**Background**

A purchasing group of public rail and bus workshops tenders each year for inspection cells. Their staff measure worn and cast parts by hand, which is slow and differs from person to person. They need a six-axis collaborative arm on a pedestal, carrying a 3D scanner, that works beside people without a fence. Each cell already has a tapped table, a control box and an optical tracker that follows round reflective targets of 11 mm. The group expects 2,000 units a year and wants a middle-priced product that its own fitters can repair.

**Goals**

- Carry 5 kg, scanner included, with the tool face 850 mm from the base axis.
- Turn every joint at 180°/s, and a full turn either way.
- Return the tool face to a taught place within ±0.2 mm.
- If power fails at rest, hold the load and let the tool face sink by less than 40 mm.
- Let the tracker see targets on the scanner from every side but its mount.
- Let fitters exchange one joint on site with hand tools, leaving the other joints closed.

**Constraints**

- Arm, pedestal and scanner together: at most 30 kg, so that two people can set them up.
- The arm's base stands at least 120 mm above the table, clear of clamps.
- Beyond its mount, the scanner head passes through a 350 mm opening, cables aside.
- Table: four M8 threads on a 132 mm circle. The arm's base also fits existing stands with four M8 bolts and two 8 mm dowels on that circle.
- Tool face: ISO 9409-1-50-4-M6, for other tools.
- The control box gives 48 V at 15 A for drives and 48 V at 1 A for controls, with an RS-485 bus. Average draw is 200 W. After a stop command it cuts both lines with a delay of 0.5 s.
- Workshop dust and splashes: IP54 for the arm.
- Safety to ISO 10218-1.

The designer's answer:

**What the load asks of each axis**

1. **Worst pose.** The arm lies level and 5 kg sits at the scanner's centre, 171 mm beyond the tool face. That is up to 1.10 m from the shoulder axis, so the load gives 5 × 9.81 × 1.10 = 54 N m. With estimated link masses the arm adds about 55 N m.

| Axis | Needed at rest | Gear, average | Motor limit |
|---|---|---|---|
| Base | none (upright axis) | 140 N m | 150 N m |
| Shoulder | about 110 | 140 | 150 |
| Elbow | about 50 | 140 | 150 |
| Wrist 1 | about 15 | 14 | 28 |
| Wrist 2 | about 13 | 14 | 28 |
| Wrist 3 | 1.4 (28 mm off axis) | 14 | 28 |

**Layout of the arm**

2. **Turning joints, not a gantry.** A gantry covering an 850 mm radius spans 1.7 m, fences in the table and still needs three turning axes for the scanner.

3. **Two joint sizes, three of each.** One size would simplify spares. But large wrists add about 3 × 2.5 = 7.5 kg at 0.82 m, or 60 N m. The shoulder would need 170 N m against 150, and the whole would weigh 31 kg. Small joints throughout give 28 N m where the load alone needs 54.

4. **Links of 425 and 392.25 mm.** With the tool face down, its axis lies 425 + 392.25 + 94.65 = 912 mm out in the arm's plane. The forearm runs 119.5 mm beside the upper arm, so the two tubes pass with 39 mm between them.

**Inside a joint**

5. **Strain wave gear.** A planetary gear with 3 arc minutes of backlash would move the tool by 0.74 mm at 850 mm. A hat-type strain wave gear has next to none, is hollow, and contains the crossed roller bearing that carries the link. With the flexspline held, the ratio is 101.

6. **Frameless motor on a hollow shaft.** The large motor gives 2 × 101 × 0.75 = 152 N m, of which the controller allows 150, the small one 0.37 × 101 × 0.75 = 28 N m. At 180°/s a motor turns at 30 × 101 = 3,030 rpm; both are chosen for 3,100. The rear bearing takes thrust both ways, and the front one slides on a wave spring.

7. **A pin brake.** A friction brake needs a coil that overcomes its whole clamping spring. Here a spring lifts a pin by 2.5 mm into a star on the shaft, and the solenoid only has to beat about 2 N. The star sits between two dry linings pressed by 135 N: 2 × 0.4 × 135 × 0.01805 = 1.95 N m, or about 262 N m at a forced joint. Friction of 0.3 to 0.5 and the stack's tolerance spread that from 177 to 354, just under the gear's momentary limit of 369, so a shim is chosen when slip is tried on the bench.

8. **Two encoders.** The large motor's disc has 1,000 lines, so a joint turn has 4,000 × 101 counts, or 0.013 mm at 850 mm. A magnetic ring on the output tells which motor turn it is, so at start-up a joint moves by 3.6° at most to find the disc's index. The controller keeps count of whole joint turns.

**Structure and exchange of joints**

9. **Keyhole seams.** Ten M4 screws (eight M3 in the wrists) stay in place, slackened. The joint twists by 12° or 14° and lifts off with its gear closed. A 6 mm gap admits the spanner; a PTFE ring and a rubber ring cover it. The upper tube's flanges have plain holes instead, as their screws are reached from outside.

10. **Tubes for the long links.** The upper tube is 86 mm across and 80 inside its laps. At the highest brake slip, 354 N m, stress is 354,000 / 15,700 = 23 MPa, and in the thinner forearm at most 354,000 / 10,000 = 35, against a yield of about 240. Each tube end is bonded over 22 mm and dowelled, which keeps the axes parallel.

11. **Welded pedestal, 150 mm high.** At 354 N m its 88.9 × 4 mm column sees 354,000 / 21,700 = 16 MPa, against a yield of 235. The top plate has the base's bolt and dowel pattern.

**Scanner and targets**

12. **A cage, not a target plate.** A plate shows its dots to one side. Eleven corners of an icosahedron carry a wheel with 11 dots each; the twelfth is open for the stem. The wheels' outer rims span 294 mm.

13. **One plate as the spine.** A 15.88 mm aluminium carrier holds the camera bar, lasers, board and three cage stays. The camera pods sit 166 mm apart on their bar and toe in by 10°, so their views cross 83 / tan 10° = 471 mm ahead of it.

**Wires through turning joints**

14. **Loose wires, no slip rings.** Inside each motor shaft the links run through a tube that turns with the output, and they are held on both sides of the joint. In a large joint a full turn acts on 122 mm: 360 / 0.122 = 2,950°/m, against an estimated 2,990 for the wire. Brake coils and logic hang on the 1 A line, which no turning motor can feed.

15. **Data cable outside.** It is strapped to the arm, and a clip on the scanner keeps pull off the plug. Its wrist loop can't follow full turns of wrists 1 and 2.

**Making, at 2,000 arms a year**

- Housings (6,000 of each size), elbow counterpart, camera pods, cage hubs: die-cast A380. Draft is 1.2° on most inner walls of the housings, with 0.5 mm left where they are machined. Milling each housing from solid would waste most of the block.
- Lids and scanner shells in PC-ABS, target wheels in glass-filled PA6: injection-moulded.
- Output flanges, shafts, rear plates, cable tubes, brake pins, base bracket, tube ends, tool flange, adapter, coupler, camera barrels: turned; holes and keyholes follow.
- Long tubes: extruded, then turned at their ends. Struts, stays, camera bar and column: sawn tube.
- Brake stars, pressure washers, retainers: blanked from hardened strip, so they are flat and of even thickness.
- Pedestal plates and carrier: laser-cut. The pedestal head is drilled and reamed after welding.
- PTFE rings turned, rubber rings moulded, foam gaskets die-cut, brake springs coiled, boards etched and machine-placed.
- Bought: gears, motors, bearings, seals, linings, solenoids, encoders, cameras, lasers, connectors, fasteners, scanner bags.

**Assembly and service**

1. Bond stator and rotor. Build the rear plate and shaft as one group and lower it into the housing.
2. Fit seal, gear and output flange from the front; brake, encoders and board from the back.
3. Weld the pedestal and bolt on the base bracket.
4. Build outward: pass the screw heads through the keyholes, twist, tighten. Slit the PTFE ring, open it round the seam and stretch the rubber ring over it.
5. Plug in and tie the wires, then screw on the lids.
6. Bond the cage in a jig, mount the scanner and strap its cable.

For service, switch off the control box, and hang what lies beyond the joint in a sling or rest it on blocks: its weight could twist a slackened seam open and drop it. Remove the lids, unplug the links, open the rings and take out the alignment screws. Then slacken the joint's seams and twist it off; at the upper tube the screws come right out.

**Check against the brief**

The model after this text doesn't yet include the changes named in this list: it still has the ten-way wrist plugs and their sockets, the data cable's present route and the present shoulder and elbow layout, and it lacks the scanner bag, safety-rated limits and torque sensors.

- 5 kg at 850 mm: met at the tool face, where wrist 1 carries 5 × 9.81 × 0.125 = 6 N m plus its own parts. With all 5 kg centred 171 mm out, wrist 1 slightly exceeds its gear's average rating and wrist 2 comes within a tenth of it, so the controller works out their average torque over each taught cycle and refuses a cycle above 14 N m. The scanner is estimated at 1.9 kg.
- 180°/s: missed for now beside people, as the speed limit under ISO 10218-1 below leaves the shoulder only 11°/s at full reach. The joints' 180°/s is within the motors' rated speed; to be tested under full load. One large joint at 140 N m and full speed takes 140 × 3.14 / (0.75 × 48) = 12 A of the 15, before the motor's own losses, so the controller shares power and they can't all do so together.
- Full turn either way: missed in part. There are no stops and the inner wires just allow it, by estimate. But the table lies 239 mm below the shoulder's axis, so the 425 mm upper arm meets it, and the elbow's travel ends where the arm meets itself. With the scanner fitted, wrist 1 has 150° in all and wrist 2 also 150°. Nor can the base turn fully: its data cable has 385 mm from the table to a strap about 375 mm away. Question to the buyer, to be settled before release: is this travel enough for the parts to be measured? If not, the data cable needs another route past base and wrists, or the shoulder and elbow another layout, as a taller pedestal would only put its column in the elbow's way. The wires' twist margin is about 1% in a large joint; their life is to be tested, and if it is short they need a longer free stretch.
- ±0.2 mm: to be tested.
- Holding the load: met. With friction 0.3 and a tenth off the springs, the shoulder's brake holds 2 × 0.3 × 121.5 × 0.01805 × 101 = 133 N m against 110, and a wrist's 25 against 15.
- Sinking under 40 mm: to be tested. One star pitch at each joint adds up to 27 mm at most, and any slip of the stars as they catch the load comes on top.
- Targets seen from every side: to be tested with the tracker.
- Joint exchange with hand tools: missed in part. The other gears and motors stay closed, but a wrist's ten-way plug doesn't pass its 10 mm cable tube, so the next joint's lid comes off too. Before release the wrist links need a slimmer plug, still to be chosen for their current, that passes the tube's 8.5 mm bush; the boards' sockets change with it.
- 30 kg: met, 23.8 kg, with pedestal and scanner estimated.
- 120 mm above the table: met, 150 mm.
- 350 mm opening: met, about 300 mm with the camera barrels.
- Table, base and tool interfaces: met, with four M8 holes and two 8 mm dowel holes on 132 mm, and four M6 threads on 50 mm round a 31.5 mm recess.
- RS-485 bus: met, by a twisted pair to every joint. 48 V lines and 200 W average: to be tested. One brake coil's pulse takes 48 / 58 = 0.83 A of the 1 A, so the coils are pulled in one after another. Five held coils take 5 × 0.9 / 48 = 0.09 A, which leaves 0.08 A for six boards' logic; its draw is to be worked out before release.
- Stop before the lines are cut at 0.5 s: missed from 180°/s at full reach. There, 5 kg alone adds 5 × 1.10² × 3.14 / 0.5 = 38 N m to the shoulder's 110, which leaves 2 of 150 for the arm's own inertia, too little. So the controller needs a speed limit there, worked out from the stopping time, even where contact measurements allow more than the 0.25 m/s below.
- IP54: to be tested on the arm. The scanner has no seals, so a bag of coated cloth comes in the box, 500 mm wide when flat, as the cage is 3.14 × 300 = 942 mm round. In wet work it is pulled over the resting cage and drawn shut round the last wrist. It hides cameras and targets, so the scanner can't work in spray.
- ISO 10218-1: not met yet, and to be tested; contact is inferred from motor current and encoders, without a torque sensor. At 180°/s the scanner moves at 3.14 × 1.10 = 3.5 m/s, too fast beside people. So the controller is set to keep arm and scanner to 0.25 m/s, or 0.25 / 1.25 = 0.20 rad/s (11°/s) at full reach, where the cage's far side is 1.10 + 0.15 = 1.25 m out, until contact measurements allow more. That slows the work, and the setting alone isn't safety-rated: before release the controller needs safety-rated limits of speed and force, proved by contact measurements, also on a hand in the 39 mm between the tubes. They may call for torque sensors.
- Middle price: not costed; quotes for 2,000 a year are needed first.

design.py (build123d, millimetres) builds the pieces and their assembly, and ends with product, the parts list, where each made piece names the folder of its shop programs. Its other words: bodies: what moves as one, the first standing still; joins: how the copies of a body hold; joints: a tree, each at 0 in the pose drawn; stops: copies that meet at the end of a range; couples: gears, screws, belts and cables; springs: their two ends; order: each copy with the way it comes from, and how far; show: about six seconds of the product at work; stands: false if it is held, hung or bolted down; mounted: what a wall, door or bench holds; part_of: the larger machine; yearly: how many are made in a year; spec: the ratings, loads, sizes and flows of such a product; drives: what moves each axis; tools: tool points with their payload; harnesses: wires and cables with their ends, holds and runs, cut to length. Part 1 of 3:

FILE: design.py
"""Six-axis collaborative arm (5 kg, 850 mm) on a pedestal, carrying a laser scanner in a target cage."""

import functools
import itertools
import math
from types import SimpleNamespace

from build123d import *


# ---------------------------------------------------------------- axes and links
SHOULDER_HEIGHT = 89.2
UPPER_ARM = 425
FOREARM = 392.25
ELBOW_FACE = 51.5  # forearm axis to the elbow seam; it puts wrist 2 at 109.15 beside axis 1
TOOL_LENGTH = 82.3
POSE = dict(base=-40, shoulder=177, elbow=99.5, wrist_1=188, wrist_2=101.5, wrist_3=121)

# ---------------------------------------------------------------- fits and threads
PLAY = 0.05  # pilots, on the diameter
CLOSE = 0.015  # what centres the rear plate, and the bearings' outer rings (H6/h5), on the diameter
GEAR_PLAY = 0.03  # the gear in its turned seat (H7/h6), on the diameter
SEAM_PLAY = 0.14  # flanges in their seams, on the diameter
BOND = 0.06  # bonded seats, on the diameter
TIGHT = 0.05  # turned press fits, on the diameter
GROUND_TIGHT, JOURNAL_TIGHT = 0.03, 0.01  # ground seats: the wave generator's, and the bearings' (k5)
DOWEL_TIGHT, DOWEL_PLAY = 0.02, 0.03
LEAD = 0.5  # lead-in chamfer
STOCK = 0.5  # left on die castings where they are machined
DRAFT = 1.2
PITCH = {2: 0.4, 2.5: 0.45, 3: 0.5, 4: 0.7, 5: 0.8, 6: 1, 8: 1.25, 10: 1.5}
TAP_DRILL = {2.5: 2.05, 3: 2.5, 4: 3.3, 5: 4.2, 6: 5, 8: 6.8, 10: 8.5}
CLEAR = {2: 2.2, 2.5: 2.7, 3: 3.4, 4: 4.5, 6: 6.6, 8: 8.5}
CAP_HEAD = {2: (3.8, 1.5), 2.5: (4.5, 2), 3: (5.5, 2.5), 4: (7, 3), 5: (8.5, 4), 6: (10, 5), 8: (13, 6)}  # ISO 4762: head, key
COUNTERBORE = {3: 6, 4: 7.5, 6: 11}
HEX_HEAD = {3: (5.5, 2), 4: (7, 2.8)}  # ISO 4017: across flats, height
NUT = {4: (7, 3.2), 8: (13, 6.8)}  # ISO 4032
WASHER = {3: (3.2, 7, 0.5), 4: (4.3, 9, 0.8), 5: (5.3, 10, 1)}  # ISO 7089

# ---------------------------------------------------------------- joint modules
# A module's origin is where its axis meets its branch's: +z toward the lid, +x along the branch.
SLANT = 22  # of the lid's rim
SEAM_GAP = 6  # spanner gap between a housing and the part on its output
SEAM_RECESS = 6  # the output flange lies this deep in that part
BRANCH_UNDER = 0.8  # a branch is this much slimmer than its barrel
BLEND = 4.5
WEB = 6  # between gear and motor
SLEEVE = 3  # wall round the stator
RIB = 6.5
BEARING_W = 7  # 6806 and 6804
FLANGE_HUB = 3
PILOT = 1  # of the output flange in the toothed ring
PLATE = 8.5
PLATE_SPIGOT = 3
PROUD = 0.1  # of the rear bearing over its plate, so that the retainer clamps it
RETAINER, RETAINER_LAP, RETAINER_RIM = 1.21, 1, 1.5  # thickness; inside and outside the bearing's edge
EARS, EAR_ANGLE, EAR_WIDE, EAR_HOLE_AT, EAR_END = 3, 30, 9, 3.5, 7  # of the retainer, from the bearing's edge
RETAINER_THREAD = 5.5
OVERHANG = 1  # of the rotor at each end of the stator
ABUT, RELIEF = 1.5, 0.5  # a shoulder bears on one ring of a bearing and clears the other
CORD, CORD_SQUEEZED, CORD_GROOVE, CORD_REBATE = 1, 0.75, 10, 1.3  # O-rings on both faces of the gear; the brim's lies against the outer wall of a wide groove
LEAD_HOLE, LEAD_BUSH_BORE = 10, 8.5
STANDOFF, STUD = 22, 6  # M3 hexagon spacers under and over the board
PLATE_STUD = 12
LID_POSTS = {"Long": 18, "Short": 10}
BOARD = 1.6
LID_WALL = 2
BEAD, BEAD_HIGH, BEAD_BLEND = 1.3, 4, 0.7  # round the lid's rim
LID_NOTCH = (150, 3, 0.5)  # in the small lid's bead, for a blade: angle, width, depth
LID_POCKET, LID_GAP, SKIRT = 7, 0.8, 1
LID_RELIEF = ((150, 0.4, 7.5, 40), (180, 0.6, 1.5, 52.5))  # panel and rib of the small lid: angle, proud, half width, top
GASKET, GASKET_SQUEEZED = 4, 2.7  # foam, squeezed 25 to 40% over the 0.3 that rim, posts and board add up to
GASKET_INSET, GASKET_WIDE = 0.4, 3
RING_SHOWN, RING_WALL = 2, 1  # of the PTFE ring
RING_SQUEEZE = 0.6  # of the rubber ring's length: it presses the PTFE ring on the part that turns
# Brake and encoders, heights above the rear plate
STAR_AT, STAR, LINING, BACKING, SPRING_PRESS = 6.3, 1.52, 0.8, 0.46, 0.1
HALF_WAVES, CREST_GAP = 7, 0.02  # of the clutch spring, to a turn
SHIM = 1  # under the clutch spring; chosen from 0.5 to 1.5 when the slip torque is tried on the bench
LOBE, LOBE_FLANK = 5, 11  # width at the tip; degrees
DRIVE_FLAT = 0.8  # two flats on the shaft turn the pressure washers, and take the encoder's set screw
PIN_HEAD_AT, PIN_HEAD_HIGH, PIN_STEM, PIN_STROKE = 3.7, 2, 3, 2.5
PIN_TOP = STANDOFF - PIN_STROKE - 0.3  # without its solenoid the pin stops under the board, its head still in the star
PIN_CATCH = 2.3  # a lobe overlaps the pin's head by this
PIN_BUSH_LONG = 12  # DIN 179
DISC_AT, SHAFT_TOP, DISC_TOP, MAGNET_AT, MAGNET_TOP = 12.3, 15.2, 15.8, 16.3, 20
HUB_WALL, HUB_SCREW_AT, MAGNET_LIP, TRACK = 4, 1.5, 0.8, 4
READ_INSET, LINE_PITCH = 3, math.pi / 20  # of the optical track: one pitch on both discs, as one reader serves both
KEY_ANGLE = 160  # here a key reaches the hubs' set screws, over the low side of the rim
SOLENOID_D, SOLENOID_HIGH, SOLENOID_CIRCLE, SOLENOID_THREAD = 19, 11.5, 14, 3
ARMATURE_D, ARMATURE, PUSH_ROD, ROD_HOLE = 10, (2, 8), 1.6, 2
# Holds of the link's wires
TOOL_BUNDLE = 2.1
GRIP_LAND, GRIP_NECK, GRIP_TIE = 5, 7, (2.5, 1)  # length that is squeezed; the neck round it; width and thickness of its cable tie
TIE_AT, TIE_HOLES, TIE_HOLE = 14.5, 6.5, 3  # in front of the edge socket's mouth; two holes for a cable tie
PEGS_BEHIND, SOCKET_WAYS, SOCKET_WAYS_APART, SOCKET_AXIS = 3.2, 5, 2.5, 3.4  # Nano-Fit, two rows

LARGE = SimpleNamespace(
    name="Large", d=116, wall=3.5, out=68, branch=66, rim=35, top=65, crown=6.5, corner=13,
    screw=4, seam_places=12, seam_circle=98, seam_screw=14, twist=12, lug=6.8, branch_thread=14.5,
    post_r=49, posts={45: "Long", 135: "Short", 225: "Short", 315: "Long"},
    # hat-type strain wave gear, size 25
    gear=25, gear_d=110, gear_long=34, gear_ring=22, brim=3.3, gear_circle=102, gear_screws=12, gear_screw=30,
    race=90, teeth=63, spline_d=85, spline_w=10, pilot=67, out_circle=77, out_screws=16, out_screw=20,
    # frameless motor, shaft and cable tube
    stator=85, stack=23, coil_end=5.5, coil_rim=2.2, gap_d=63, rotor_bore=51,
    journal=30, bearing=42, cam_bore=27, bore=23.5, seal=(29, 38, 4), nose_seal=(26, 34, 4), wave=(35, 41.6, 0.5), wave_high=2, spigot=87,
    tube=22.225, tube_bore=19, tube_seat=21, ring_seat=22,
    # brake, encoders and wire ways
    clip=(28.6, 1.5, 3.5, 5), lining=42, clutch=(31, 38, 0.46, 3), clutch_rate=27, clutch_force=135, lobes=4, disc=56, magnet=34,
    pin=5, pin_head=10, pin_bush=8, pin_r=35, pin_angle=90, spring=dict(wire=0.5, outer=9.3, active_coils=2.5, free_length=9.3),
    lead_r=40, lead_angle=270, board_hole=16, bundle=3.9, neck=11, window=(40, -16, 42), ear=0.42,
    # mouths of the drive board's sockets (x, y, facing)
    centre_plug=(-28, 0, 0), edge_plug=(21, 20, 0), motor_plug=(23.5, -28.8, 270),
)
SMALL = SimpleNamespace(
    name="Small", d=75, wall=3, out=48, branch=46.65, rim=23, top=58, crown=0, corner=12,
    screw=3, seam_places=10, seam_circle=60, seam_screw=12, twist=14, lug=6.5, branch_thread=7,
    post_r=30, posts={60: "Short", 180: "Short", 300: "Short"},
    # hat-type strain wave gear, size 14
    gear=14, gear_d=70, gear_long=23.5, gear_ring=16.5, brim=2.4, gear_circle=64, gear_screws=8, gear_screw=22,
    race=54, teeth=35.6, spline_d=50, spline_w=6, pilot=38, out_circle=44, out_screws=8, out_screw=16,
    # frameless motor, shaft and cable tube
    stator=50, stack=14, coil_end=4, coil_rim=1.6, gap_d=35, rotor_bore=26,
    journal=20, bearing=32, cam_bore=17, bore=13.5, seal=(19, 27, 4), nose_seal=(16, 22, 3), wave=(26.4, 31.6, 0.4), wave_high=1.2, spigot=53,
    tube=12.7, tube_bore=10, tube_seat=12, ring_seat=12,
    # brake, encoders and wire ways
    clip=(19, 1.2, 2.6, 4), lining=28, clutch=(21, 26, 0.25, 4), clutch_rate=7.4, clutch_force=38, lobes=3, disc=36, magnet=25,
    pin=4, pin_head=9, pin_bush=7, pin_r=22, pin_angle=210, spring=dict(wire=0.45, outer=8.3, active_coils=2.5, free_length=9.5),
    lead_r=24.5, lead_angle=240, board_hole=15.2, bundle=3.1, neck=5.2, window=(28, -11, 27), ear=0.62,
    # mouths of the drive board's sockets (x, y, facing)
    centre_plug=(-16.2, 7.9, -30), edge_plug=(7, 15.5, 0), motor_plug=(-0.5, -14, 180),
)
for j in (LARGE, SMALL):  # stations along the axis
    j.r = j.d / 2
    j.end = SEAM_GAP - j.out
    j.face = -j.out - SEAM_RECESS
    j.hub = FLANGE_HUB - j.out
    j.seat = j.hub + j.gear_long
    j.web = j.seat + WEB
    j.floor = j.seat + 1
    j.front = j.floor + j.wave_high
    j.boss = j.front + BEARING_W - 1
    j.seal_at = j.seat - 1
    j.seal_mouth = j.seal_at - j.seal[2]
    j.stack_at = j.web + 1.5 + j.coil_end
    j.rear = j.stack_at + j.stack + j.coil_end + 1
    j.sleeve = j.rear + PLATE_SPIGOT
    j.plate = j.rear + PLATE
    j.back = j.plate + PROUD - BEARING_W
    j.board = j.plate + STANDOFF
    j.bosses = {angle: j.board + BOARD + LID_POSTS[post] for angle, post in j.posts.items()}
    j.plate_r = j.post_r + 3.3
    j.flat = j.stator / 2 + 0.5
    j.seal_floor = j.hub + PILOT - j.nose_seal[2] - 0.5
    j.cam_at = j.hub + 2
    j.clips = (j.plate + PROUD, j.plate + STAR_AT + STAR + LINING + BACKING)
    j.clutch_at = j.clips[0] + j.clip[1] + SHIM
    j.clutch_high = j.plate + STAR_AT - LINING - BACKING - j.clutch_at
    j.read_r = j.disc / 2 - READ_INSET
    j.shaft_flats = j.journal - 2 * DRIVE_FLAT
    j.brim_ring, j.pilot_ring = j.race + 2, j.pilot - 2 * CORD  # bores of the O-rings
    j.seam_angles = [k * 360 / j.seam_places for k in range(j.seam_places) if k % (j.seam_places // 2)]
    j.seam_thread = j.seam_screw - SEAM_RECESS + 1
    j.spot = j.r - BRANCH_UNDER / 2 - 0.15  # flat under the alignment screw
    j.bearing_seat = j.bearing + CLOSE
    j.keyhole = WASHER[j.screw][1] + 0.5
GEAR_THREAD = {4: 9.5, 3: 7.5}
POST_THREAD = 7.5
ALIGN_THREAD = 5.5

# ---------------------------------------------------------------- pedestal and base
PEDESTAL = 150
PEDESTAL_PLATE, PEDESTAL_D, PEDESTAL_VENT = 9.53, 150, 60
TABLE_BOLT = 20
COLUMN_D, COLUMN_WALL = 88.9, 4
BOLT_CIRCLE, BOLT_ANGLE = 132, 39
BASE_D, BASE_FLANGE = 149, 12
BASE_HIGH = SHOULDER_HEIGHT - LARGE.out
BASE_ROOM, BASE_FLOOR = 84, 2
BASE_DOWEL, DOWEL_ANGLE = 8, 84
BASE_SEAM_ANGLE = -28
CABLE_ANGLE, CABLE_HIGH, CABLE_D, BUSH_D = BASE_SEAM_ANGLE + 180, 6.2, 7, 9
EARTH_R, EARTH_ANGLE, EARTH_TAG = 26, CABLE_ANGLE + 90, 0.8  # stud for the earth core and the screen
CONNECTOR = (38, 22, 40)
CONNECTOR_R, CONNECTOR_NOSE = 116, 14

# ---------------------------------------------------------------- tubes and elbow
UPPER_D, UPPER_BORE, UPPER_SEAT = 86, 79, 80
UPPER_COLLAR = 3.5
COLLAR_GAP = 0.2  # a tube flange seats on the screws' bosses alone, and its collar clears the branch's rim
UPPER_LONG = UPPER_ARM - 2 * (LARGE.branch + UPPER_COLLAR)
FORE_D, FORE_BORE, FORE_SEAT = 75, 69, 70
FORE_COLLAR, FORE_FROM = 3, 54
FORE_LONG = FOREARM - SMALL.branch - SEAM_GAP - FORE_COLLAR - FORE_FROM
LAP = 22  # bonded length in each tube end
LAP_PIN = (5, 10)  # a flush dowel through each lap sets axes 2, 3 and 4 parallel and backs the bond
TUBE_SCREW = 18
SOCKET_D, SOCKET_END, ELBOW_SEAM_ANGLE = 82, 76, 180
ELBOW_WALL = 3.8
ELBOW_CROTCH = 4
# Sections of the elbow counterpart, fanned about the crotch from the seam to the socket: tilt, length, width
ELBOW_ROWS = ((0, 116, 116), (15, 113, 112), (30, 109, 105), (45, 102.5, 97), (60, 93.5, 89), (75, 85, 83.5), (90, 82, 82))
STRAP_WIDE, STRAP_THICK = 9, 1.6
STRAPS = (96, 280, 313)  # twice along the upper arm, once along the forearm
DATA_CABLE = 5.5

# ---------------------------------------------------------------- tool flange: ISO 9409-1-50-4-M6, z = 0 on its face
TOOL_BACK = SMALL.out - TOOL_LENGTH
TOOL_SPIGOT, TOOL_SPIGOT_HIGH, TOOL_RECESS, TOOL_RECESS_DEEP, TOOL_CIRCLE, TOOL_DOWEL = 63, 6.5, 31.5, 6.2, 50, 6
TOOL_THREAD, TOOL_DOWEL_DEEP = 11, 6
TOOL_LINE = (SMALL.d - 0.5, TOOL_BACK + 8, TOOL_BACK + 8.5)
TOOL_LEDGE, TOOL_LEDGE_D, TOOL_ROOM, TOOL_FLOOR = -23.5, 53, 40, -8.5
TOOL_BOARD_D, TOOL_BOARD_SCREWS, TOOL_BOARD_HOLE = 52, 45.5, 11.5
TOOL_LINK_PLUG, TOOL_IO_PLUG = (-10.5, 0, 0), (12.5, 0, 0)
TOOL_SOCKET_AT, TOOL_FLAT = -17, 35.5
SOCKET_THREAD, SOCKET_PITCH, SOCKET_LONG, SOCKET_HIGH, PLUG_LONG = 8, 0.5, 7, 8, 20  # M8 circular connectors, IEC 61076-2-104

# ---------------------------------------------------------------- scanner: origin in the middle of the cage, +z its view
ADAPTER, COUPLER, COUPLER_D = 10, 17, 66
ADAPTER_GROOVE = (TOOL_SPIGOT - 1.5, 5, 6.5)  # diameter, from, to
STEM_SCREWS, STEM_DOWELS, STEM_DOWEL, STEM_DOWEL_DEEP = 14, 30, 4, 6.5
CAGE_AT = (28, 0, 171)
CAGE_R = 122  # to where the struts' axes meet: eleven corners of an icosahedron
CAGE_STEP = math.degrees(math.atan(2))  # from corner to corner
STRUT_D, STRUT_WALL, STRUT_LONG = 12.7, 0.9, 104
HUB_D, HUB_UNDER, HUB_POCKET, HUB_PEG, HUB_PEG_TOP = 36, 21, 6, 8, 10
WHEEL_AT = 118
WHEEL_FLATS, WHEEL_FACETS, WHEEL_BAND, WHEEL_HIGH, WHEEL_RING, WHEEL_MOUTH, WHEEL_WALL, WHEEL_DRAFT = 68, 10, 18, 26, 61, 49, 2, 2
WHEEL_SPOKES, WHEEL_BOSS_AT = 5, 5
# V-shaped cuts between the facets: radius that they start at, height of the tip, of the base, and the base's width
WHEEL_NOTCH = (28, 4, -1, 13)
WHEEL_WINDOW = (32.4, 18.2, 24, 8)  # blind
DOT_D, DOT = 11, 0.25
CARRIER = 15.88
CARRIER_TOP = ADAPTER + COUPLER - CAGE_AT[2]
BODY_AT, BODY_TOP, BODY_UNDER = 16, -14, 52
WINDOW = (88, 36)
STAY_DEEP = 12
STAYS = ((0, 65), (180 + CAGE_STEP, 65), (CAGE_STEP, 97))  # angle from +z toward +x, and where its socket opens
SHELL = (146, 54, 22)
SHELL_WALL, SHELL_SCREWS, SHELL_SCREW_AT = 2, 120, 8
SCAN_BOARD, SCAN_BOARD_SCREWS = (104, 34), (96, 26)
SCAN_PLUGS = dict(power=(6, -7), data=(26, -7), left=(22, 2), right=(6, 4), laser=(28, 10))
POWER_AT, DATA_AT, DATA_LEAN, DATA_SEAT, PORT_DEEP = 20, 40, 15, 18, 17  # the scanner's two sockets
POST_FOOT, POST_TIP, POST_LONG = (13.5, 27), (6.3, 18), 57  # beside the data plug, from its axis; it carries the cable's clip, inside the cage
CLIP_AT, CLIP_STEP_AT = 49, 40  # on the post; a step brings the clip in line with the plug
CLIP_D, CLIP_WIDE, CLIP_BAND, CLIP_LINER, CLIP_BEND = 5, 12, 0.8, 1.5, 1.5  # rubber-lined P-clip
CLIP_HOLE_AT, CLIP_END, CLIP_LEGS = 11.5, 17.5, 1.8
CLIP_AXIS = CLIP_D / 2 + CLIP_LINER + CLIP_BAND
BAR_AT, BAR_D, BAR_WALL, BAR_SEAT = (86, 20), 15.875, 1.5, 16
CARRIER_NOSE, WIRE_WAY = 102, 60
POD_AT, TOE_IN = 83, 10
POD, POD_BACK, POD_MOUTH, POD_WALL, POD_DRAFT = 37, -22, 32, 2.5, 1.5
POD_FACETS, POD_CAP, POD_STEP, POD_BLEND = (4, 10), 7, 0.7, 1.5  # corner facets at the mouth and at the cap; the cap's length and its step
SADDLES_APART, SADDLE_TOP, BAR_PAST = 23.5, 16, 15  # the bar passes one saddle of a pod and bottoms in the other
BAR_LONG = 2 * (POD_AT + BAR_PAST)
POD_PIN, POD_PIN_AT, POD_WIRES, DOG = (3, 8), 16.3, (6, POD_AT - 2), 5.5  # what clocks pods and bar; the wires' hole in the bar
BARREL_D, BARREL_LONG, BARREL_SPIGOT = 36, 26, 6
CAMERA_D, CAMERA_LONG, LIGHT_D, LIGHT_DEEP = 22, 36, 31, 4
LASER_AT, LASER, LASER_SCREWS, LASER_LEAD = 55, (38, 40, 12), (50, 68), 40


# ================================================================ helpers
UP = (Align.CENTER, Align.CENTER, Align.MIN)
DOWN = (Align.CENTER, Align.CENTER, Align.MAX)


def tan(degrees):
    return math.tan(math.radians(degrees))


def polar(r, degrees, z=0):
    return (r * math.cos(math.radians(degrees)), r * math.sin(math.radians(degrees)), z)


def around(d, count, z=0, start=0):
    return [polar(d / 2, start + k * 360 / count, z) for k in range(count)]


def radial(r, degrees, z):
    """A place on a cylinder, its z pointing outward."""
    return Rot(0, 0, degrees) * Pos(r, 0, z) * Rot(0, 90, 0)


def chamfered(profile):
    """Corners (r, z) of a profile, in which (r, z, c) stands for a chamfer of c."""
    out = []
    for k, (r, z, *size) in enumerate(profile):
        for other in (profile[k - 1], profile[(k + 1) % len(profile)]) if size else ():
            part = size[0] / math.dist((r, z), other[:2])
            out.append((r + (other[0] - r) * part, z + (other[1] - z) * part))
        if not size:
            out.append((r, z))
    return out


def section(profile, rounds=(), radius=1):
    """The half section of a round piece, with the corners in rounds filleted."""
    corners = chamfered(profile)
    if sum(a[0] * b[1] - b[0] * a[1] for a, b in zip(corners, corners[1:] + corners[:1])) < 0:
        corners.reverse()
    with BuildSketch(Plane.XZ) as sketch:
        Polygon(*corners, align=None)
        if rounds:
            fillet([v for v in sketch.vertices() if any(math.dist((v.X, v.Y), p) < 1e-4 for p in rounds)], radius)
    return sketch.sketch


def ring_profile(bore, outside, low, high, edge=0):
    size = (edge,) if edge else ()
    return [(bore / 2, low, *size), (outside / 2, low, *size), (outside / 2, high, *size), (bore / 2, high, *size)]


def turned(profile):
    with BuildPart() as piece:
        revolve(section(profile), Axis.Z)
    return piece.part


def drill_depth(size, thread):
    return thread + 2 * PITCH[size]


@functools.cache
def tapped(size, thread):
    """What a blind tapped hole takes away, from z = 0 down."""
    core, deep = TAP_DRILL[size] / 2, drill_depth(size, thread)
    return turned([(0, -deep - core * tan(31)), (core, -deep), (core, -thread), (size / 2, -thread), (size / 2, 0), (0, 0)])


def reamed(d, deep):
    """What a blind reamed hole takes away, from z = 0 down."""
    core = round(d - 0.2, 1) / 2
    return turned([(0, -deep - 1 - core * tan(31)), (core, -deep - 1), (core, -deep), (d / 2, -deep), (d / 2, 0), (0, 0)])


def rim_plane(j, lift=0):
    return Plane(Pos(0, 0, j.rim) * Rot(0, -SLANT, 0)).offset(lift)


def branch_seam(j):
    """A seam's own frame: z toward the module that sits on it, x toward the alignment screw."""
    return Plane(origin=(j.branch, 0, 0), x_dir=(0, 0, 1), z_dir=(1, 0, 0)).location


def seam_points(j, z=0, turn=0):
    return [polar(j.seam_circle / 2, a + turn, z) for a in j.seam_angles]


def post_points(j, z=0):
    return [polar(j.post_r, a, z) for a in j.posts]


def boss_points(j, lift=0):
    return [polar(j.post_r, a, z + lift) for a, z in j.bosses.items()]


def recess_profile(j, z):
    """From the rim of a seam at z down to the floor of its recess."""
    return [(j.gear_d / 2, z, LEAD), (j.gear_d / 2, z - SEAM_RECESS)]


def seam_holes(j, thread=None):
    """The threads in a seam's floor, and the hole of its alignment screw."""
    with BuildPart() as holes:
        with Locations(*seam_points(j, -SEAM_RECESS)):
            add(tapped(j.screw, thread or j.seam_thread))
        with Locations(radial(j.gear_d / 2 - 1, 0, -SEAM_RECESS / 2)):
            Cylinder(CLEAR[3] / 2, 6, align=UP)
    return holes.part


def keyholes(j, z):
    """Screw heads and washers pass the wide ends, and a twist brings the shanks to the narrow ones."""
    r = j.seam_circle / 2
    with BuildSketch(Plane.XY.offset(z)) as sketch:
        for a in j.seam_angles:
            SlotArc(Edge.make_three_point_arc(polar(r, a), polar(r, a + j.twist / 2), polar(r, a + j.twist)), CLEAR[j.screw])
        with Locations(*seam_points(j, turn=j.twist)):
            Circle(j.keyhole / 2)
    return sketch.sketch


def seam_bosses(j, deep):
    """Cast lugs behind a seam's threads."""
    with BuildPart() as bosses:
        with BuildSketch(Plane.XY.offset(STOCK - SEAM_RECESS)):
            with Locations(*[Rot(0, 0, a) * Pos(j.seam_circle / 2 + 4, 0) for a in j.seam_angles]):
                SlotCenterToCenter(8, j.lug)
        extrude(amount=-deep, taper=-1)
    return bosses.part


# ================================================================ joint housing
def housing_skin(j):
    with BuildPart() as skin:
        Cylinder(j.r, j.d + 30, rotation=(0, 0, 180))
        with Locations(branch_seam(j) * Pos(0, 0, STOCK)):
            Cylinder(j.r - BRANCH_UNDER / 2, j.branch + STOCK, align=DOWN)
        fillet([e for e in skin.edges() if e.geom_type not in (GeomType.CIRCLE, GeomType.LINE)], BLEND)
        split(bisect_by=rim_plane(j), keep=Keep.BOTTOM)
        split(bisect_by=Plane.XY.offset(j.end - STOCK), keep=Keep.TOP)
    return skin.part


def shell_inside(j, z):
    return j.r - j.wall - (j.r - z) * tan(DRAFT)


def housing_room(j):
    """All that lies inside the barrel above the web."""
    floor = (shell_inside(j, j.web), j.web)
    with BuildPart() as room:
        revolve(section([(0, j.web), floor, (shell_inside(j, j.top), j.top), (0, j.top)], [floor]), Axis.Z)
    return room.part


def housing_sleeve(j):
    """Stator sleeve, bearing boss and the ribs that carry the rear plate"""
    top, foot, shoulder = j.sleeve + STOCK, j.web - 1, j.stack_at + STOCK
    inner, outer, boss = j.stator / 2 - 0.3, j.stator / 2 + SLEEVE, j.bearing / 2 + 2
    lean = lambda z: (top - z) * tan(DRAFT)
    with BuildPart() as above:
        with Locations(rim_plane(j, -0.5).location):
            Box(2 * j.d, 2 * j.d, j.d, align=UP)
        Cone(j.plate_r + 0.3, j.plate_r + 0.3 - j.top * tan(DRAFT), j.top, align=UP, mode=Mode.SUBTRACT)
    with BuildPart() as sleeve:
        with BuildSketch(Plane.XY.offset(top)):
            with Locations(*[Rot(0, 0, a) * Pos(outer - 1.5, 0) for a in j.posts]):
                Rectangle(j.r - outer - 1, RIB, align=(Align.MIN, Align.CENTER))
        extrude(amount=foot - top, taper=-DRAFT)
        add(above.part, mode=Mode.SUBTRACT)
        revolve(section([(inner - 1.1, foot), (outer + lean(foot), foot), (outer, top), (inner, top), (inner - lean(shoulder), shoulder), (inner - 0.9, shoulder)]), Axis.Z)
        with Locations((0, 0, foot)):
            Cone(boss + 0.2, boss, j.boss - foot, align=UP)
    return sleeve.part


def bearing_core(j):
    r, low = j.bearing / 2 - STOCK, j.floor + STOCK
    return turned([(0, low), (r - 0.1, low), (r + 0.15, j.boss + STOCK), (0, j.boss + STOCK)])


def gear_core(j):
    mouth, floor, nose, shut = j.end - STOCK - 1, j.seat - STOCK, j.seal_mouth - STOCK, j.floor + STOCK
    r, boss, hole = j.gear_d / 2 - 0.3, j.seal[1] / 2 + 2.5 + STOCK, j.seal[1] / 2 - 1.5
    corner = (r - (floor - mouth) * tan(DRAFT), floor)
    with BuildPart() as core:
        revolve(section([(0, mouth), (r, mouth), corner, (boss + 0.2, floor), (boss, nose), (hole, nose), (hole - 0.3, shut), (0, shut)], [corner, (boss + 0.2, floor)]), Axis.Z)
    return core.part


def branch_core(j):
    """Hollows the branch up to the barrel's wall, and opens the wire window in that wall"""
    r, floor, deep = j.gear_d / 2 - STOCK, STOCK - SEAM_RECESS, j.branch - j.ear * j.r
    wide, low, high = j.window
    with BuildPart() as core:
        with Locations(branch_seam(j)):
            add(turned([(0, -deep), (r - 0.8 - deep * tan(DRAFT), -deep), (r - 0.8, floor), (r - 0.1, floor), (r + 0.15, STOCK + 1), (0, STOCK + 1)]))
            add(seam_bosses(j, deep), mode=Mode.SUBTRACT)
        Cylinder(j.r - 0.2, 2 * j.d, rotation=(0, 0, 180), mode=Mode.SUBTRACT)
        with BuildSketch(Plane.YZ.offset(j.r + 1)):
            with Locations((0, (low + high) / 2)):
                RectangleRounded(wide, high - low, 8)
        extrude(amount=-0.25 * j.r - 1, taper=2)
    return core.part


def housing_casting(j):
    with BuildPart() as casting:
        add(housing_skin(j))
        add(housing_room(j), mode=Mode.SUBTRACT)
        add(branch_core(j), mode=Mode.SUBTRACT)
        add(housing_sleeve(j))
        add(bearing_core(j), mode=Mode.SUBTRACT)
        add(gear_core(j), mode=Mode.SUBTRACT)
    return casting.part


def housing(j):
    gear, seal, stator, nose = j.gear_d / 2, j.seal[1] / 2, (j.stator + BOND) / 2, j.seal_mouth
    bearing, pilot, ledge = j.bearing_seat / 2, j.spigot / 2, j.rear - RELIEF
    with BuildPart() as body:
        add(housing_casting(j))
        # gear, seal and bearing seats
        revolve(section([(0, j.end - 1), (j.r + 5, j.end - 1), (j.r + 5, j.end), (gear, j.end, LEAD), (gear, j.seat), (seal + 2.5, j.seat), (seal + 2.5, nose), (seal, nose, LEAD),
                         (seal, j.seal_at), (seal - 1, j.seal_at), (seal - 1, j.floor), (bearing, j.floor), (bearing, j.boss - LEAD), (bearing + 1, j.boss + LEAD), (0, j.boss + LEAD)]), Axis.Z, mode=Mode.SUBTRACT)
        revolve(section(ring_profile(*brim_groove(j), j.seat, j.seat + CORD_SQUEEZED)), Axis.Z, mode=Mode.SUBTRACT)
        # stator seat, and the rear plate's pilot and face
        revolve(section([(0, j.stack_at), (stator, j.stack_at), (stator, ledge, LEAD), (pilot, ledge), (pilot, j.sleeve, LEAD),
                         (j.plate_r + 0.3, j.sleeve), (j.plate_r + 0.3, j.sleeve + 1), (0, j.sleeve + 1)]), Axis.Z, mode=Mode.SUBTRACT)
        with Locations(*[Pos(p) * Rot(180, 0, 0) for p in gear_points(j, j.seat)]):
            add(tapped(j.screw, GEAR_THREAD[j.screw]), mode=Mode.SUBTRACT)
        with Locations(*post_points(j, j.sleeve)):
            add(tapped(3, POST_THREAD), mode=Mode.SUBTRACT)
        with Locations(branch_seam(j)):
            add(turned([(0, 1), (j.r, 1), (j.r, 0), *recess_profile(j, 0), (0, -SEAM_RECESS)]), mode=Mode.SUBTRACT)
            add(seam_holes(j, j.branch_thread), mode=Mode.SUBTRACT)
        with Locations((j.branch, 0, j.spot)):
            Box(12.7, 40, 5, align=UP, mode=Mode.SUBTRACT)
    return body.part


def brim_groove(j):
    outside = j.brim_ring + 2 * CORD
    return outside - 2 * CORD_GROOVE, outside


def gear_points(j, z=0):
    return around(j.gear_circle, j.gear_screws, z, 45)


# ================================================================ lid, gasket and seam rings
def lid_dome(j, inset):
    """The lid's plain shape, inset into its wall. Its crown leans the way of its rim."""
    low, high = j.rim - j.r * tan(SLANT) - 6, j.top + 10
    side = lambda z: j.r - inset - (z - j.rim) * tan(DRAFT)
    with BuildPart() as dome:
        revolve(section([(0, low), (side(low), low), (side(high), high), (0, high)]), Axis.Z)
        split(bisect_by=Plane(Pos(0, 0, j.top) * Rot(0, -j.crown, 0)).offset(-inset), keep=Keep.BOTTOM)
        fillet(dome.faces().sort_by(Axis.Z)[-1].edges(), j.corner - inset)
    return dome.part


def lid_form(j, inset):
    """The dome with the screw pockets."""
    with BuildPart() as form:
        add(lid_dome(j, inset))
        for angle, z in j.bosses.items():
            with BuildSketch(Plane.XY.offset(z + LID_WALL - inset)):
                with Locations(Rot(0, 0, angle) * Pos(j.post_r + 6, 0)):
                    SlotCenterToCenter(12, LID_POCKET + 2 * inset)
            extrude(amount=15, taper=-4, mode=Mode.SUBTRACT)
    return form.part


def lid_band(j, inset, high, blend=0):
    with BuildPart() as band:
        add(lid_dome(j, inset))
        split(bisect_by=rim_plane(j, high), keep=Keep.BOTTOM)
        if blend:
            fillet(band.faces().sort_by(Axis.Z)[-1].edges(), blend)
    return band.part


def lid_notch(j):
    angle, wide, deep = LID_NOTCH
    with BuildPart() as notch:
        with Locations(radial(j.r + BEAD - deep, angle, j.rim + polar(j.r + BEAD, angle)[0] * tan(SLANT))):
            Cone(wide / 2, wide / 2 + BEAD, 2 * BEAD, align=UP)
    return notch.part


def lid(j):
    with BuildPart() as cap:
        add(lid_form(j, 0))
        add(lid_band(j, -BEAD, LID_GAP + BEAD_HIGH, BEAD_BLEND))
        for angle, proud, half, high in LID_RELIEF if j is SMALL else ():
            with BuildPart():
                with BuildSketch(Plane.YZ.rotated((0, 0, angle))):
                    Polygon((-half - 1, 0), (half + 1, 0), (half, high), (-half, high), align=None)
                extrude(amount=j.d)
                add(lid_form(j, -proud), mode=Mode.INTERSECT)
        add(lid_form(j, LID_WALL), mode=Mode.SUBTRACT)
        add(lid_band(j, SKIRT - BEAD, GASKET_SQUEEZED), mode=Mode.SUBTRACT)  # the gasket's rebate
        split(bisect_by=rim_plane(j, LID_GAP), keep=Keep.TOP)
        if j is SMALL:
            add(lid_notch(j), mode=Mode.SUBTRACT)
        with Locations(*boss_points(j)):
            Cylinder(CLEAR[3] / 2, 3 * LID_WALL, mode=Mode.SUBTRACT)
    return cap.part


def gasket_axes(j, inset):
    return j.r / math.cos(math.radians(SLANT)) - inset, j.r - inset


def gasket(j):
    with BuildPart() as seal:
        with BuildSketch():
            Ellipse(*gasket_axes(j, GASKET_INSET))
            Ellipse(*gasket_axes(j, GASKET_INSET + GASKET_WIDE), mode=Mode.SUBTRACT)
        extrude(amount=GASKET)
    return seal.part


def slide_ring_profile(j):
    """A lip centres it in the housing's bore"""
    r, top, lip = j.r, SEAM_GAP - 0.1, j.gear_d / 2 - PLAY
    return [(r - 2 * RING_WALL, 0.1), (r, 0.1), (r, RING_SHOWN), (r - RING_WALL, RING_SHOWN), (r - RING_WALL, top), (lip, top), (lip, top + RING_WALL),
            (lip - RING_WALL, top + RING_WALL), (lip - RING_WALL, top - RING_WALL), (r - 2 * RING_WALL, top - RING_WALL)]


def forearm_slide_ring_profile():
    """It has no lip: a step of the forearm's end centres it"""
    outside = slide_ring_profile(SMALL)[:5]
    return [*outside, (outside[0][0], outside[-1][1])]


def flat_ring_profile(j):
    return ring_profile(j.d - 2 * RING_WALL - 0.4, j.d + 0.6, RING_SHOWN - RING_SQUEEZE / 2, SEAM_GAP + RING_SQUEEZE / 2)


# ================================================================ turned parts of a joint
def output_flange_profile(j):
    rim, top, rebate = (j.gear_d - SEAM_PLAY) / 2, j.hub + PILOT, j.pilot / 2 - CORD_REBATE
    return [(j.tube_seat / 2, j.face), (rim, j.face, LEAD), (rim, -j.out, 0.3), (j.spline_d / 2, -j.out), (j.spline_d / 2, j.hub, 0.3), ((j.pilot - PLAY) / 2, j.hub),
            ((j.pilot - PLAY) / 2, top, 0.2), (rebate, top), (rebate, top + CORD / 2), (j.nose_seal[1] / 2, top + CORD / 2, LEAD), (j.nose_seal[1] / 2, j.seal_floor),
            (j.tube_seat / 2, j.seal_floor, 0.2)]


def output_flange(j):
    with BuildPart() as flange:
        revolve(section(output_flange_profile(j)), Axis.Z)
        extrude(keyholes(j, j.face), amount=SEAM_RECESS, dir=(0, 0, 1), mode=Mode.SUBTRACT)
        with Locations(*around(j.out_circle, j.out_screws, j.face, 180 / j.out_screws)):
            Cylinder(CLEAR[j.screw] / 2, 20, align=UP, mode=Mode.SUBTRACT)
            Cylinder(COUNTERBORE[j.screw] / 2, j.screw + 0.2, align=UP, mode=Mode.SUBTRACT)
        with Locations(radial(j.gear_d / 2, 0, j.face + SEAM_RECESS / 2)):
            add(tapped(3, ALIGN_THREAD), mode=Mode.SUBTRACT)
    return flange.part


def cable_tube_profile(j):
    """It stands on its shoulder in the output flange, clear of the motor shaft all along, and carries the encoder ring."""
    seat, ring, step, top = (j.tube_seat + TIGHT) / 2, (j.ring_seat - PLAY) / 2, j.plate + SHAFT_TOP, j.plate + MAGNET_TOP - MAGNET_LIP
    return [(j.tube_bore / 2, j.face, 0.3), (seat, j.face, 0.3), (seat, j.seal_floor), (j.tube / 2, j.seal_floor), (j.tube / 2, step - 1),
            (ring, step), (ring, top, 0.3), (j.tube_bore / 2, top, 0.2)]


def shaft_seats(j):
    """Ground radii. Each is smaller than the next, so that nothing is pressed over a seal's track."""
    return j.nose_seal[0] / 2, (j.cam_bore + GROUND_TIGHT) / 2, j.seal[0] / 2, (j.journal + JOURNAL_TIGHT) / 2


def motor_shaft_profile(j):
    """From the nose back: seal, wave generator, seal, front bearing, rotor against its collar, rear bearing, brake, encoder disc."""
    (nose, cam, track, journal), rotor, abut = shaft_seats(j), (j.rotor_bore - BOND) / 2, j.journal / 2 + ABUT
    low, cam_top, first, top = j.seal_floor + 0.4, j.cam_at + j.spline_w, j.front + BEARING_W, j.plate + SHAFT_TOP
    return [(j.bore / 2, low), (nose, low, LEAD), (nose, j.cam_at - 1), (cam, j.cam_at), (cam, cam_top), (track, cam_top, 0.3), (track, j.front - 1), (journal, j.front),
            (journal, first), (abut, first), (abut, first + RELIEF), (rotor + 1, first + RELIEF), (rotor + 1, j.stack_at - OVERHANG), (rotor, j.stack_at - OVERHANG),
            (rotor, j.stack_at + j.stack + OVERHANG, LEAD), (abut, j.stack_at + j.stack + OVERHANG), (abut, j.back), (journal, j.back), (journal, top, 0.3), (j.bore / 2, top)]


def clip_grooves(j):
    """DIN 471 grooves: diameter, from, to. The clutch spring pushes both rings against the far flanks."""
    wide = j.clip[1] + 0.1
    return [(j.clip[0], j.clips[0], j.clips[0] + wide), (j.clip[0], j.clips[1] - 0.1, j.clips[1] - 0.1 + wide)]


def motor_shaft(j):
    with BuildPart() as shaft:
        revolve(section(motor_shaft_profile(j)), Axis.Z)
        for d, low, high in clip_grooves(j):
            revolve(section(ring_profile(d, d + 5, low, high)), Axis.Z, mode=Mode.SUBTRACT)
        with Locations(*[turn(side) * Pos(j.shaft_flats / 2, 0, j.clutch_at) for side in (0, 180)]):
            Box(5, j.journal, SHAFT_TOP, align=(Align.MIN, Align.CENTER, Align.MIN), mode=Mode.SUBTRACT)
    return shaft.part


def rear_plate_profile(j):
    seat, spigot = j.bearing_seat / 2, (j.spigot - CLOSE) / 2
    return [(seat - ABUT, j.rear), (spigot, j.rear, 0.3), (spigot, j.sleeve), (j.plate_r, j.sleeve, 0.3), (j.plate_r, j.plate, 0.3), (seat, j.plate, 0.3), (seat, j.back), (seat - ABUT, j.back)]


def retainer_points(j, z=0):
    return around(j.bearing + 2 * EAR_HOLE_AT, EARS, z, EAR_ANGLE)


def rear_plate(j):
    with BuildPart() as plate:
        revolve(section(rear_plate_profile(j)), Axis.Z)
        with Locations((j.flat, 0, j.sleeve - 0.1)):  # the link's wires pass this flat
            Box(j.r, j.d, PLATE, align=(Align.MIN, Align.CENTER, Align.MIN), mode=Mode.SUBTRACT)
        with Locations(*post_points(j, j.plate)):
            Hole(CLEAR[3] / 2)
        with Locations(*retainer_points(j, j.plate)):
            add(tapped(2.5, RETAINER_THREAD), mode=Mode.SUBTRACT)
        with Locations(polar(j.pin_r, j.pin_angle, j.plate)):
            Hole((j.pin_bush - DOWEL_TIGHT) / 2)
        with Locations(polar(j.lead_r, j.lead_angle, j.plate)):
            Hole(LEAD_HOLE / 2)
    return plate.part


def retainer_outline(j):
    with BuildSketch() as outline:
        Circle(j.bearing / 2 + RETAINER_RIM)
        with PolarLocations(0, EARS):
            Rectangle(j.bearing / 2 + EAR_END, EAR_WIDE, align=(Align.MIN, Align.CENTER))
        fillet(outline.vertices(), 2)
    return turn(EAR_ANGLE) * outline.sketch


def bearing_retainer(j):
    """It clamps the rear bearing's outer ring on the plate's shoulder."""
    with BuildPart() as retainer:
        extrude(retainer_outline(j), amount=RETAINER)
        Hole(j.bearing / 2 - RETAINER_LAP)
        with Locations(*retainer_points(j)):
            Hole(CLEAR[2.5] / 2)
    return retainer.part


def star_outline(j):
    tip = j.pin_r - j.pin_head / 2 + PIN_CATCH - 0.2
    foot = LOBE / 2 + tip * tan(LOBE_FLANK)
    with BuildSketch() as outline:
        Circle(j.lining / 2 + 0.5)
        with PolarLocations(0, j.lobes):
            Polygon((0, -foot), (tip, -LOBE / 2), (tip, LOBE / 2), (0, foot), align=None)
        fillet(outline.vertices(), 1)
    return outline.sketch


def brake_star(j):
    with BuildPart() as star:
        extrude(star_outline(j), amount=STAR)
        Hole(j.journal / 2 + 0.1)
    return star.part


def pressure_washer(j):
    with BuildPart() as washer:
        with BuildSketch():
            Circle(j.journal / 2 + 0.1)
            Rectangle(j.shaft_flats + 0.2, j.lining, mode=Mode.INTERSECT)
        bore = extrude(amount=BACKING, mode=Mode.PRIVATE)
        Cylinder(j.lining / 2, BACKING, align=UP)
        add(bore, mode=Mode.SUBTRACT)
    return washer.part


def brake_pin_profile(j, stock=0):
    shank, head, top = (j.pin - PLAY) / 2 + stock, j.pin_head / 2, PIN_HEAD_AT + PIN_HEAD_HIGH
    return [(0, -PLATE), (shank, -PLATE, 0.3 + stock), (shank, PIN_HEAD_AT), (head, PIN_HEAD_AT), (head, top, 0.2), (PIN_STEM / 2, top), (PIN_STEM / 2, PIN_TOP, 0.2), (0, PIN_TOP)]


def brake_spring(j):
    return turned(ring_profile(j.spring["outer"] - 2 * j.spring["wire"], j.spring["outer"], 0, PIN_HEAD_AT))


def solenoid_points(j, start):
    """On the board: from 0 the solenoid's two solder pins, from 90 its two screws."""
    return [point(turn(j.pin_angle) * Pos(j.pin_r, 0), *p) for p in around(SOLENOID_CIRCLE, 2, 0, start)]


def mouth(plug):
    return Pos(*plug[:2]) * turn(plug[2])


def tie_holes(j):
    return [point(mouth(j.edge_plug), TIE_AT, side * TIE_HOLES / 2, 0) for side in (-1, 1)]


def drive_board(j):
    with BuildPart() as board:
        with BuildSketch() as outline:
            Circle(j.plate_r + 0.6)
            with Locations((j.flat - 1, 0)):
                Rectangle(j.r, j.d, align=(Align.MIN, Align.CENTER), mode=Mode.SUBTRACT)
            with Locations(Rot(0, 0, j.lead_angle) * Pos(j.lead_r + 14, 0)):  # motor leads
                SlotCenterToCenter(20, 8, mode=Mode.SUBTRACT)
            Circle(j.board_hole / 2, mode=Mode.SUBTRACT)  # without its grommet the link's plug passes, when the board is changed
            pegs = [point(mouth(plug), -PEGS_BEHIND, side * (SOCKET_WAYS - 1) * SOCKET_WAYS_APART / 2, 0) for plug in (j.centre_plug, j.edge_plug) for side in (-1, 1)]
            for d, places in ((3.2, post_points(j)), (TIE_HOLE, tie_holes(j)), (CLEAR[2], solenoid_points(j, 90)), (ROD_HOLE, [polar(j.pin_r, j.pin_angle)]), (1.7, pegs), (1, solenoid_points(j, 0))):
                with Locations(*map(tuple, places)):
                    Circle(d / 2, mode=Mode.SUBTRACT)
        extrude(amount=BOARD)
    return board.part


def make_large_housing():
    return housing(LARGE)


def make_large_lid():
    return lid(LARGE)


def make_large_gasket():
    return gasket(LARGE)


def make_large_slide_ring():
    return turned(slide_ring_profile(LARGE))


def make_large_flat_ring():
    return turned(flat_ring_profile(LARGE))


def make_large_output_flange():
    return output_flange(LARGE)


def make_large_cable_tube():
    return turned(cable_tube_profile(LARGE))


def make_large_motor_shaft():
    return motor_shaft(LARGE)


def make_large_rear_plate():
    return rear_plate(LARGE)


def make_large_bearing_retainer():
    return bearing_retainer(LARGE)


def make_large_brake_star():
    return brake_star(LARGE)


def make_large_pressure_washer():
    return pressure_washer(LARGE)


def make_large_brake_pin():
    return turned(brake_pin_profile(LARGE))


def make_large_brake_spring():
    return brake_spring(LARGE)


def make_large_drive_board():
    return drive_board(LARGE)


def make_small_housing():
    return housing(SMALL)


def make_small_lid():
    return lid(SMALL)


def make_small_gasket():
    return gasket(SMALL)


def make_small_slide_ring():
    return turned(slide_ring_profile(SMALL))


def make_small_flat_ring():
    return turned(flat_ring_profile(SMALL))


def make_small_output_flange():
    return output_flange(SMALL)


def make_small_cable_tube():
    return turned(cable_tube_profile(SMALL))


def make_small_motor_shaft():
    return motor_shaft(SMALL)


def make_small_rear_plate():
    return rear_plate(SMALL)


def make_small_bearing_retainer():
    return bearing_retainer(SMALL)


def make_small_brake_star():
    return brake_star(SMALL)


def make_small_pressure_washer():
    return pressure_washer(SMALL)


def make_small_brake_pin():
    return turned(brake_pin_profile(SMALL))


def make_small_brake_spring():
    return brake_spring(SMALL)


def make_small_drive_board():
    return drive_board(SMALL)


def make_forearm_slide_ring():
    return turned(forearm_slide_ring_profile())


# ================================================================ pedestal and base
def base_bolts(z=0):
    return around(BOLT_CIRCLE, 4, z, BOLT_ANGLE)


def base_dowels(z=0):
    return around(BOLT_CIRCLE, 2, z, DOWEL_ANGLE)


def pedestal_blank():
    with BuildSketch() as blank:
        Circle(PEDESTAL_D / 2)
        Circle(PEDESTAL_VENT / 2, mode=Mode.SUBTRACT)
    return blank.sketch


def make_pedestal_foot():
    with BuildPart() as plate:
        extrude(pedestal_blank(), amount=PEDESTAL_PLATE)
        with Locations(*base_bolts()):
            Hole(CLEAR[8] / 2)
    return plate.part


def make_pedestal_head():
    with BuildPart() as plate:
        add(make_pedestal_foot())
        with Locations(*base_dowels()):
            Hole((BASE_DOWEL - DOWEL_TIGHT) / 2)
    return plate.part


def make_pedestal_column():
    return turned(ring_profile(COLUMN_D - 2 * COLUMN_WALL, COLUMN_D, 0, PEDESTAL - 2 * PEDESTAL_PLATE))


def base_bracket_profile():
    return [(0, 0), (BASE_D / 2, 0, LEAD), (BASE_D / 2, BASE_FLANGE, 1), (LARGE.r, BASE_FLANGE), (LARGE.r, BASE_HIGH, 0.3), *recess_profile(LARGE, BASE_HIGH),
            (BASE_ROOM / 2, BASE_HIGH - SEAM_RECESS, LEAD), (BASE_ROOM / 2, BASE_FLOOR), (0, BASE_FLOOR)]


def make_base_bracket():
    with BuildPart() as bracket:
        revolve(section(base_bracket_profile()), Axis.Z)
        with Locations(*base_bolts()):
            Hole(CLEAR[8] / 2)
        with Locations(*base_dowels()):
            Hole((BASE_DOWEL + DOWEL_PLAY) / 2)
        with Locations(polar(EARTH_R, EARTH_ANGLE)):
            Hole(2)
        with Locations(Pos(0, 0, BASE_HIGH) * Rot(0, 0, BASE_SEAM_ANGLE)):
            add(seam_holes(LARGE), mode=Mode.SUBTRACT)
        with Locations(radial(BASE_ROOM / 2 - 0.5, CABLE_ANGLE, CABLE_HIGH)):
            Cylinder(BUSH_D / 2 - 0.5, BASE_D / 2, align=UP, mode=Mode.SUBTRACT)
        with Locations(radial(BASE_D / 2, CABLE_ANGLE, CABLE_HIGH)):
            Cylinder(BUSH_D / 2, 11, align=DOWN, mode=Mode.SUBTRACT)
    return bracket.part


# ================================================================ upper arm and forearm
def lap_holes(places):
    with BuildPart() as holes:
        with Locations(*[place * Pos(0, 0, 1) for place in places]):
            Cylinder((LAP_PIN[0] - DOWEL_TIGHT) / 2, LAP_PIN[1], align=DOWN)
    return holes.part


# Where the laps' dowels enter each piece, on the back of the arm
UPPER_PINS = [radial(UPPER_D / 2, 180, z) for z in (LAP / 2, UPPER_LONG - LAP / 2)]
FLANGE_PINS = [radial(UPPER_SEAT / 2, 180, UPPER_COLLAR + LAP / 2)]
ELBOW_PINS = [Pos(FORE_FROM + LAP / 2, 0, -SOCKET_D / 2) * Rot(180, 0, 0)]
FORE_PINS = [radial(FORE_D / 2, 0, z) for z in (LAP / 2, FORE_LONG - LAP / 2)]
END_PINS = [radial(FORE_SEAT / 2, 0, SEAM_GAP + FORE_COLLAR + LAP / 2)]


def upper_tube_profile():
    r, seat, bore = UPPER_D / 2, UPPER_SEAT / 2, UPPER_BORE / 2
    return [(seat, 0, LEAD), (r, 0, 0.3), (r, UPPER_LONG, 0.3), (seat, UPPER_LONG, LEAD), (seat, UPPER_LONG - LAP - 1), (bore, UPPER_LONG - LAP - 2), (bore, LAP + 2), (seat, LAP + 1)]


def make_upper_tube():
    with BuildPart() as tube:
        revolve(section(upper_tube_profile()), Axis.Z)
        add(lap_holes(UPPER_PINS), mode=Mode.SUBTRACT)
    return tube.part

def tube_flange_profile():
    pilot, collar, spigot, top = (LARGE.gear_d - SEAM_PLAY) / 2, LARGE.r - BRANCH_UNDER / 2, (UPPER_SEAT - 2 * BOND) / 2, UPPER_COLLAR + LAP
    return [(spigot - 3, -SEAM_RECESS, 1), (pilot, -SEAM_RECESS, LEAD), (pilot, COLLAR_GAP), (collar, COLLAR_GAP, 0.3), (collar, UPPER_COLLAR, 1),
            (spigot, UPPER_COLLAR), (spigot, top, 1), (spigot - 3, top, LEAD)]


def make_tube_flange():
    with BuildPart() as flange:
        revolve(section(tube_flange_profile()), Axis.Z)
        with Locations(*seam_points(LARGE)):
            Hole(CLEAR[4] / 2)
        add(lap_holes(FLANGE_PINS), mode=Mode.SUBTRACT)
        with Locations(radial(LARGE.gear_d / 2, 0, -SEAM_RECESS / 2)):
            add(tapped(3, ALIGN_THREAD), mode=Mode.SUBTRACT)
    return flange.part


def elbow_form(inset, more):
    pivot = Pos(LARGE.r + ELBOW_CROTCH, 0, SOCKET_D / 2 + ELBOW_CROTCH)
    with BuildPart() as form:
        for tilt, long, wide in ELBOW_ROWS:
            with BuildSketch(Plane(pivot * Rot(0, -tilt, 0) * Pos(-ELBOW_CROTCH - long / 2, 0, 0))):
                Circle(long / 2 - inset)
                scale(by=(1, (wide - 2 * inset) / (long - 2 * inset), 1))
        loft()
        seam, socket = form.faces().filter_by(GeomType.PLANE).sort_by(Axis.X)
        extrude(seam, amount=ELBOW_FACE + more - pivot.position.Z)
        extrude(socket, amount=SOCKET_END + more - pivot.position.X)
    return form.part


def elbow_skin():
    return elbow_form(0, STOCK)


def elbow_core():
    """What the slide on the seam's side forms"""
    r, floor = LARGE.gear_d / 2 - STOCK, ELBOW_FACE - SEAM_RECESS + STOCK
    with BuildPart() as core:
        add(turned([(0, -50), (r - 3.2, -50), (r - 1.2, floor), (0, floor)]), rotation=(0, 0, 15))
        with Locations((0, 0, ELBOW_FACE)):
            add(seam_bosses(LARGE, ELBOW_FACE + 40), rotation=(0, 0, ELBOW_SEAM_ANGLE), mode=Mode.SUBTRACT)
        add(elbow_form(ELBOW_WALL, 2), mode=Mode.INTERSECT)
        revolve(section([(0, floor), (r - 0.1, floor), (r + 0.15, ELBOW_FACE + 1), (0, ELBOW_FACE + 1)]), Axis.Z)
    return core.part


def elbow_socket_core():
    r = FORE_D / 2 - 0.3
    with BuildPart() as core:
        with Locations(Rot(0, 90, 0)):
            add(turned([(0, 30), (r - 1.4, 30, 3), (r, SOCKET_END + 1), (0, SOCKET_END + 1)]))
    return core.part


def elbow_casting():
    with BuildPart() as casting:
        add(elbow_skin())
        add(elbow_core(), mode=Mode.SUBTRACT)
        add(elbow_socket_core(), mode=Mode.SUBTRACT)
    return casting.part


def make_elbow_counterpart():
    seat = FORE_D / 2 + BOND
    with BuildPart() as elbow:
        add(elbow_casting())
        with Locations(Pos(0, 0, ELBOW_FACE) * Rot(0, 0, ELBOW_SEAM_ANGLE)):
            add(turned([(0, 1), (LARGE.r + 1, 1), (LARGE.r + 1, 0), *recess_profile(LARGE, 0), (0, -SEAM_RECESS)]), mode=Mode.SUBTRACT)
            add(seam_holes(LARGE), mode=Mode.SUBTRACT)
        with Locations(Rot(0, 90, 0)):
            add(turned([(0, FORE_FROM), (seat, FORE_FROM), (seat, SOCKET_END, LEAD), (SOCKET_D, SOCKET_END), (SOCKET_D, SOCKET_END + 1), (0, SOCKET_END + 1)]), mode=Mode.SUBTRACT)
        add(lap_holes(ELBOW_PINS), mode=Mode.SUBTRACT)
    return elbow.part


def forearm_tube_profile():
    r, seat, bore = FORE_D / 2, FORE_SEAT / 2, FORE_BORE / 2
    return [(bore, 0, LEAD), (r, 0, 1), (r, FORE_LONG, 0.3), (seat, FORE_LONG, LEAD), (seat, FORE_LONG - LAP - 1), (bore, FORE_LONG - LAP - 2)]


def make_forearm_tube():
    with BuildPart() as tube:
        revolve(section(forearm_tube_profile()), Axis.Z)
        add(lap_holes(FORE_PINS), mode=Mode.SUBTRACT)
    return tube.part


def forearm_end_profile():
    pilot, spigot, collar = (SMALL.gear_d - SEAM_PLAY) / 2, (FORE_SEAT - 2 * BOND) / 2, SEAM_GAP + FORE_COLLAR
    step = SMALL.r - 2 * RING_WALL - 0.1
    return [(19, -SEAM_RECESS, 1), (pilot, -SEAM_RECESS, LEAD), (pilot, FOREARM_NECK[2]), (step, FOREARM_NECK[2]), (step, SEAM_GAP), (FORE_D / 2, SEAM_GAP), (FORE_D / 2, collar, 0.3),
            (spigot, collar), (spigot, collar + LAP, 1), (spigot - 2.5, collar + LAP), (spigot - 2.5, collar + 3), (19, collar + 3, 1)]


FOREARM_NECK = (SMALL.spline_d, 0, SEAM_GAP - RING_WALL)  # the spanner gap: diameter, from, to


def make_forearm_end():
    with BuildPart() as end:
        revolve(section(forearm_end_profile()), Axis.Z)
        revolve(section(ring_profile(FOREARM_NECK[0], FORE_D, *FOREARM_NECK[1:])), Axis.Z, mode=Mode.SUBTRACT)
        extrude(keyholes(SMALL, -SEAM_RECESS), amount=SEAM_RECESS, dir=(0, 0, 1), mode=Mode.SUBTRACT)
        with Locations(radial(SMALL.gear_d / 2, 0, -SEAM_RECESS / 2)):
            add(tapped(3, ALIGN_THREAD), mode=Mode.SUBTRACT)
        add(lap_holes(END_PINS), mode=Mode.SUBTRACT)
    return end.part


# ================================================================ tool flange
TOOL_SEAM = Pos(0, 0, TOOL_BACK) * Rot(180, 0, 0)


def tool_screws(z=0):
    return around(TOOL_CIRCLE, 4, z, 45)


def tool_flange_profile():
    r, floor = SMALL.r, TOOL_BACK + SEAM_RECESS
    return [(0, TOOL_FLOOR), (TOOL_ROOM / 2, TOOL_FLOOR), (TOOL_ROOM / 2, TOOL_LEDGE), (TOOL_LEDGE_D / 2, TOOL_LEDGE), (TOOL_LEDGE_D / 2, floor), (SMALL.gear_d / 2, floor),
            (SMALL.gear_d / 2, TOOL_BACK, LEAD), (r, TOOL_BACK, 0.8), (r, -TOOL_SPIGOT_HIGH, LEAD), (TOOL_SPIGOT / 2, -TOOL_SPIGOT_HIGH), (TOOL_SPIGOT / 2, 0, 1),
            (TOOL_RECESS / 2, 0, LEAD), (TOOL_RECESS / 2, -TOOL_RECESS_DEEP), (0, -TOOL_RECESS_DEEP)]
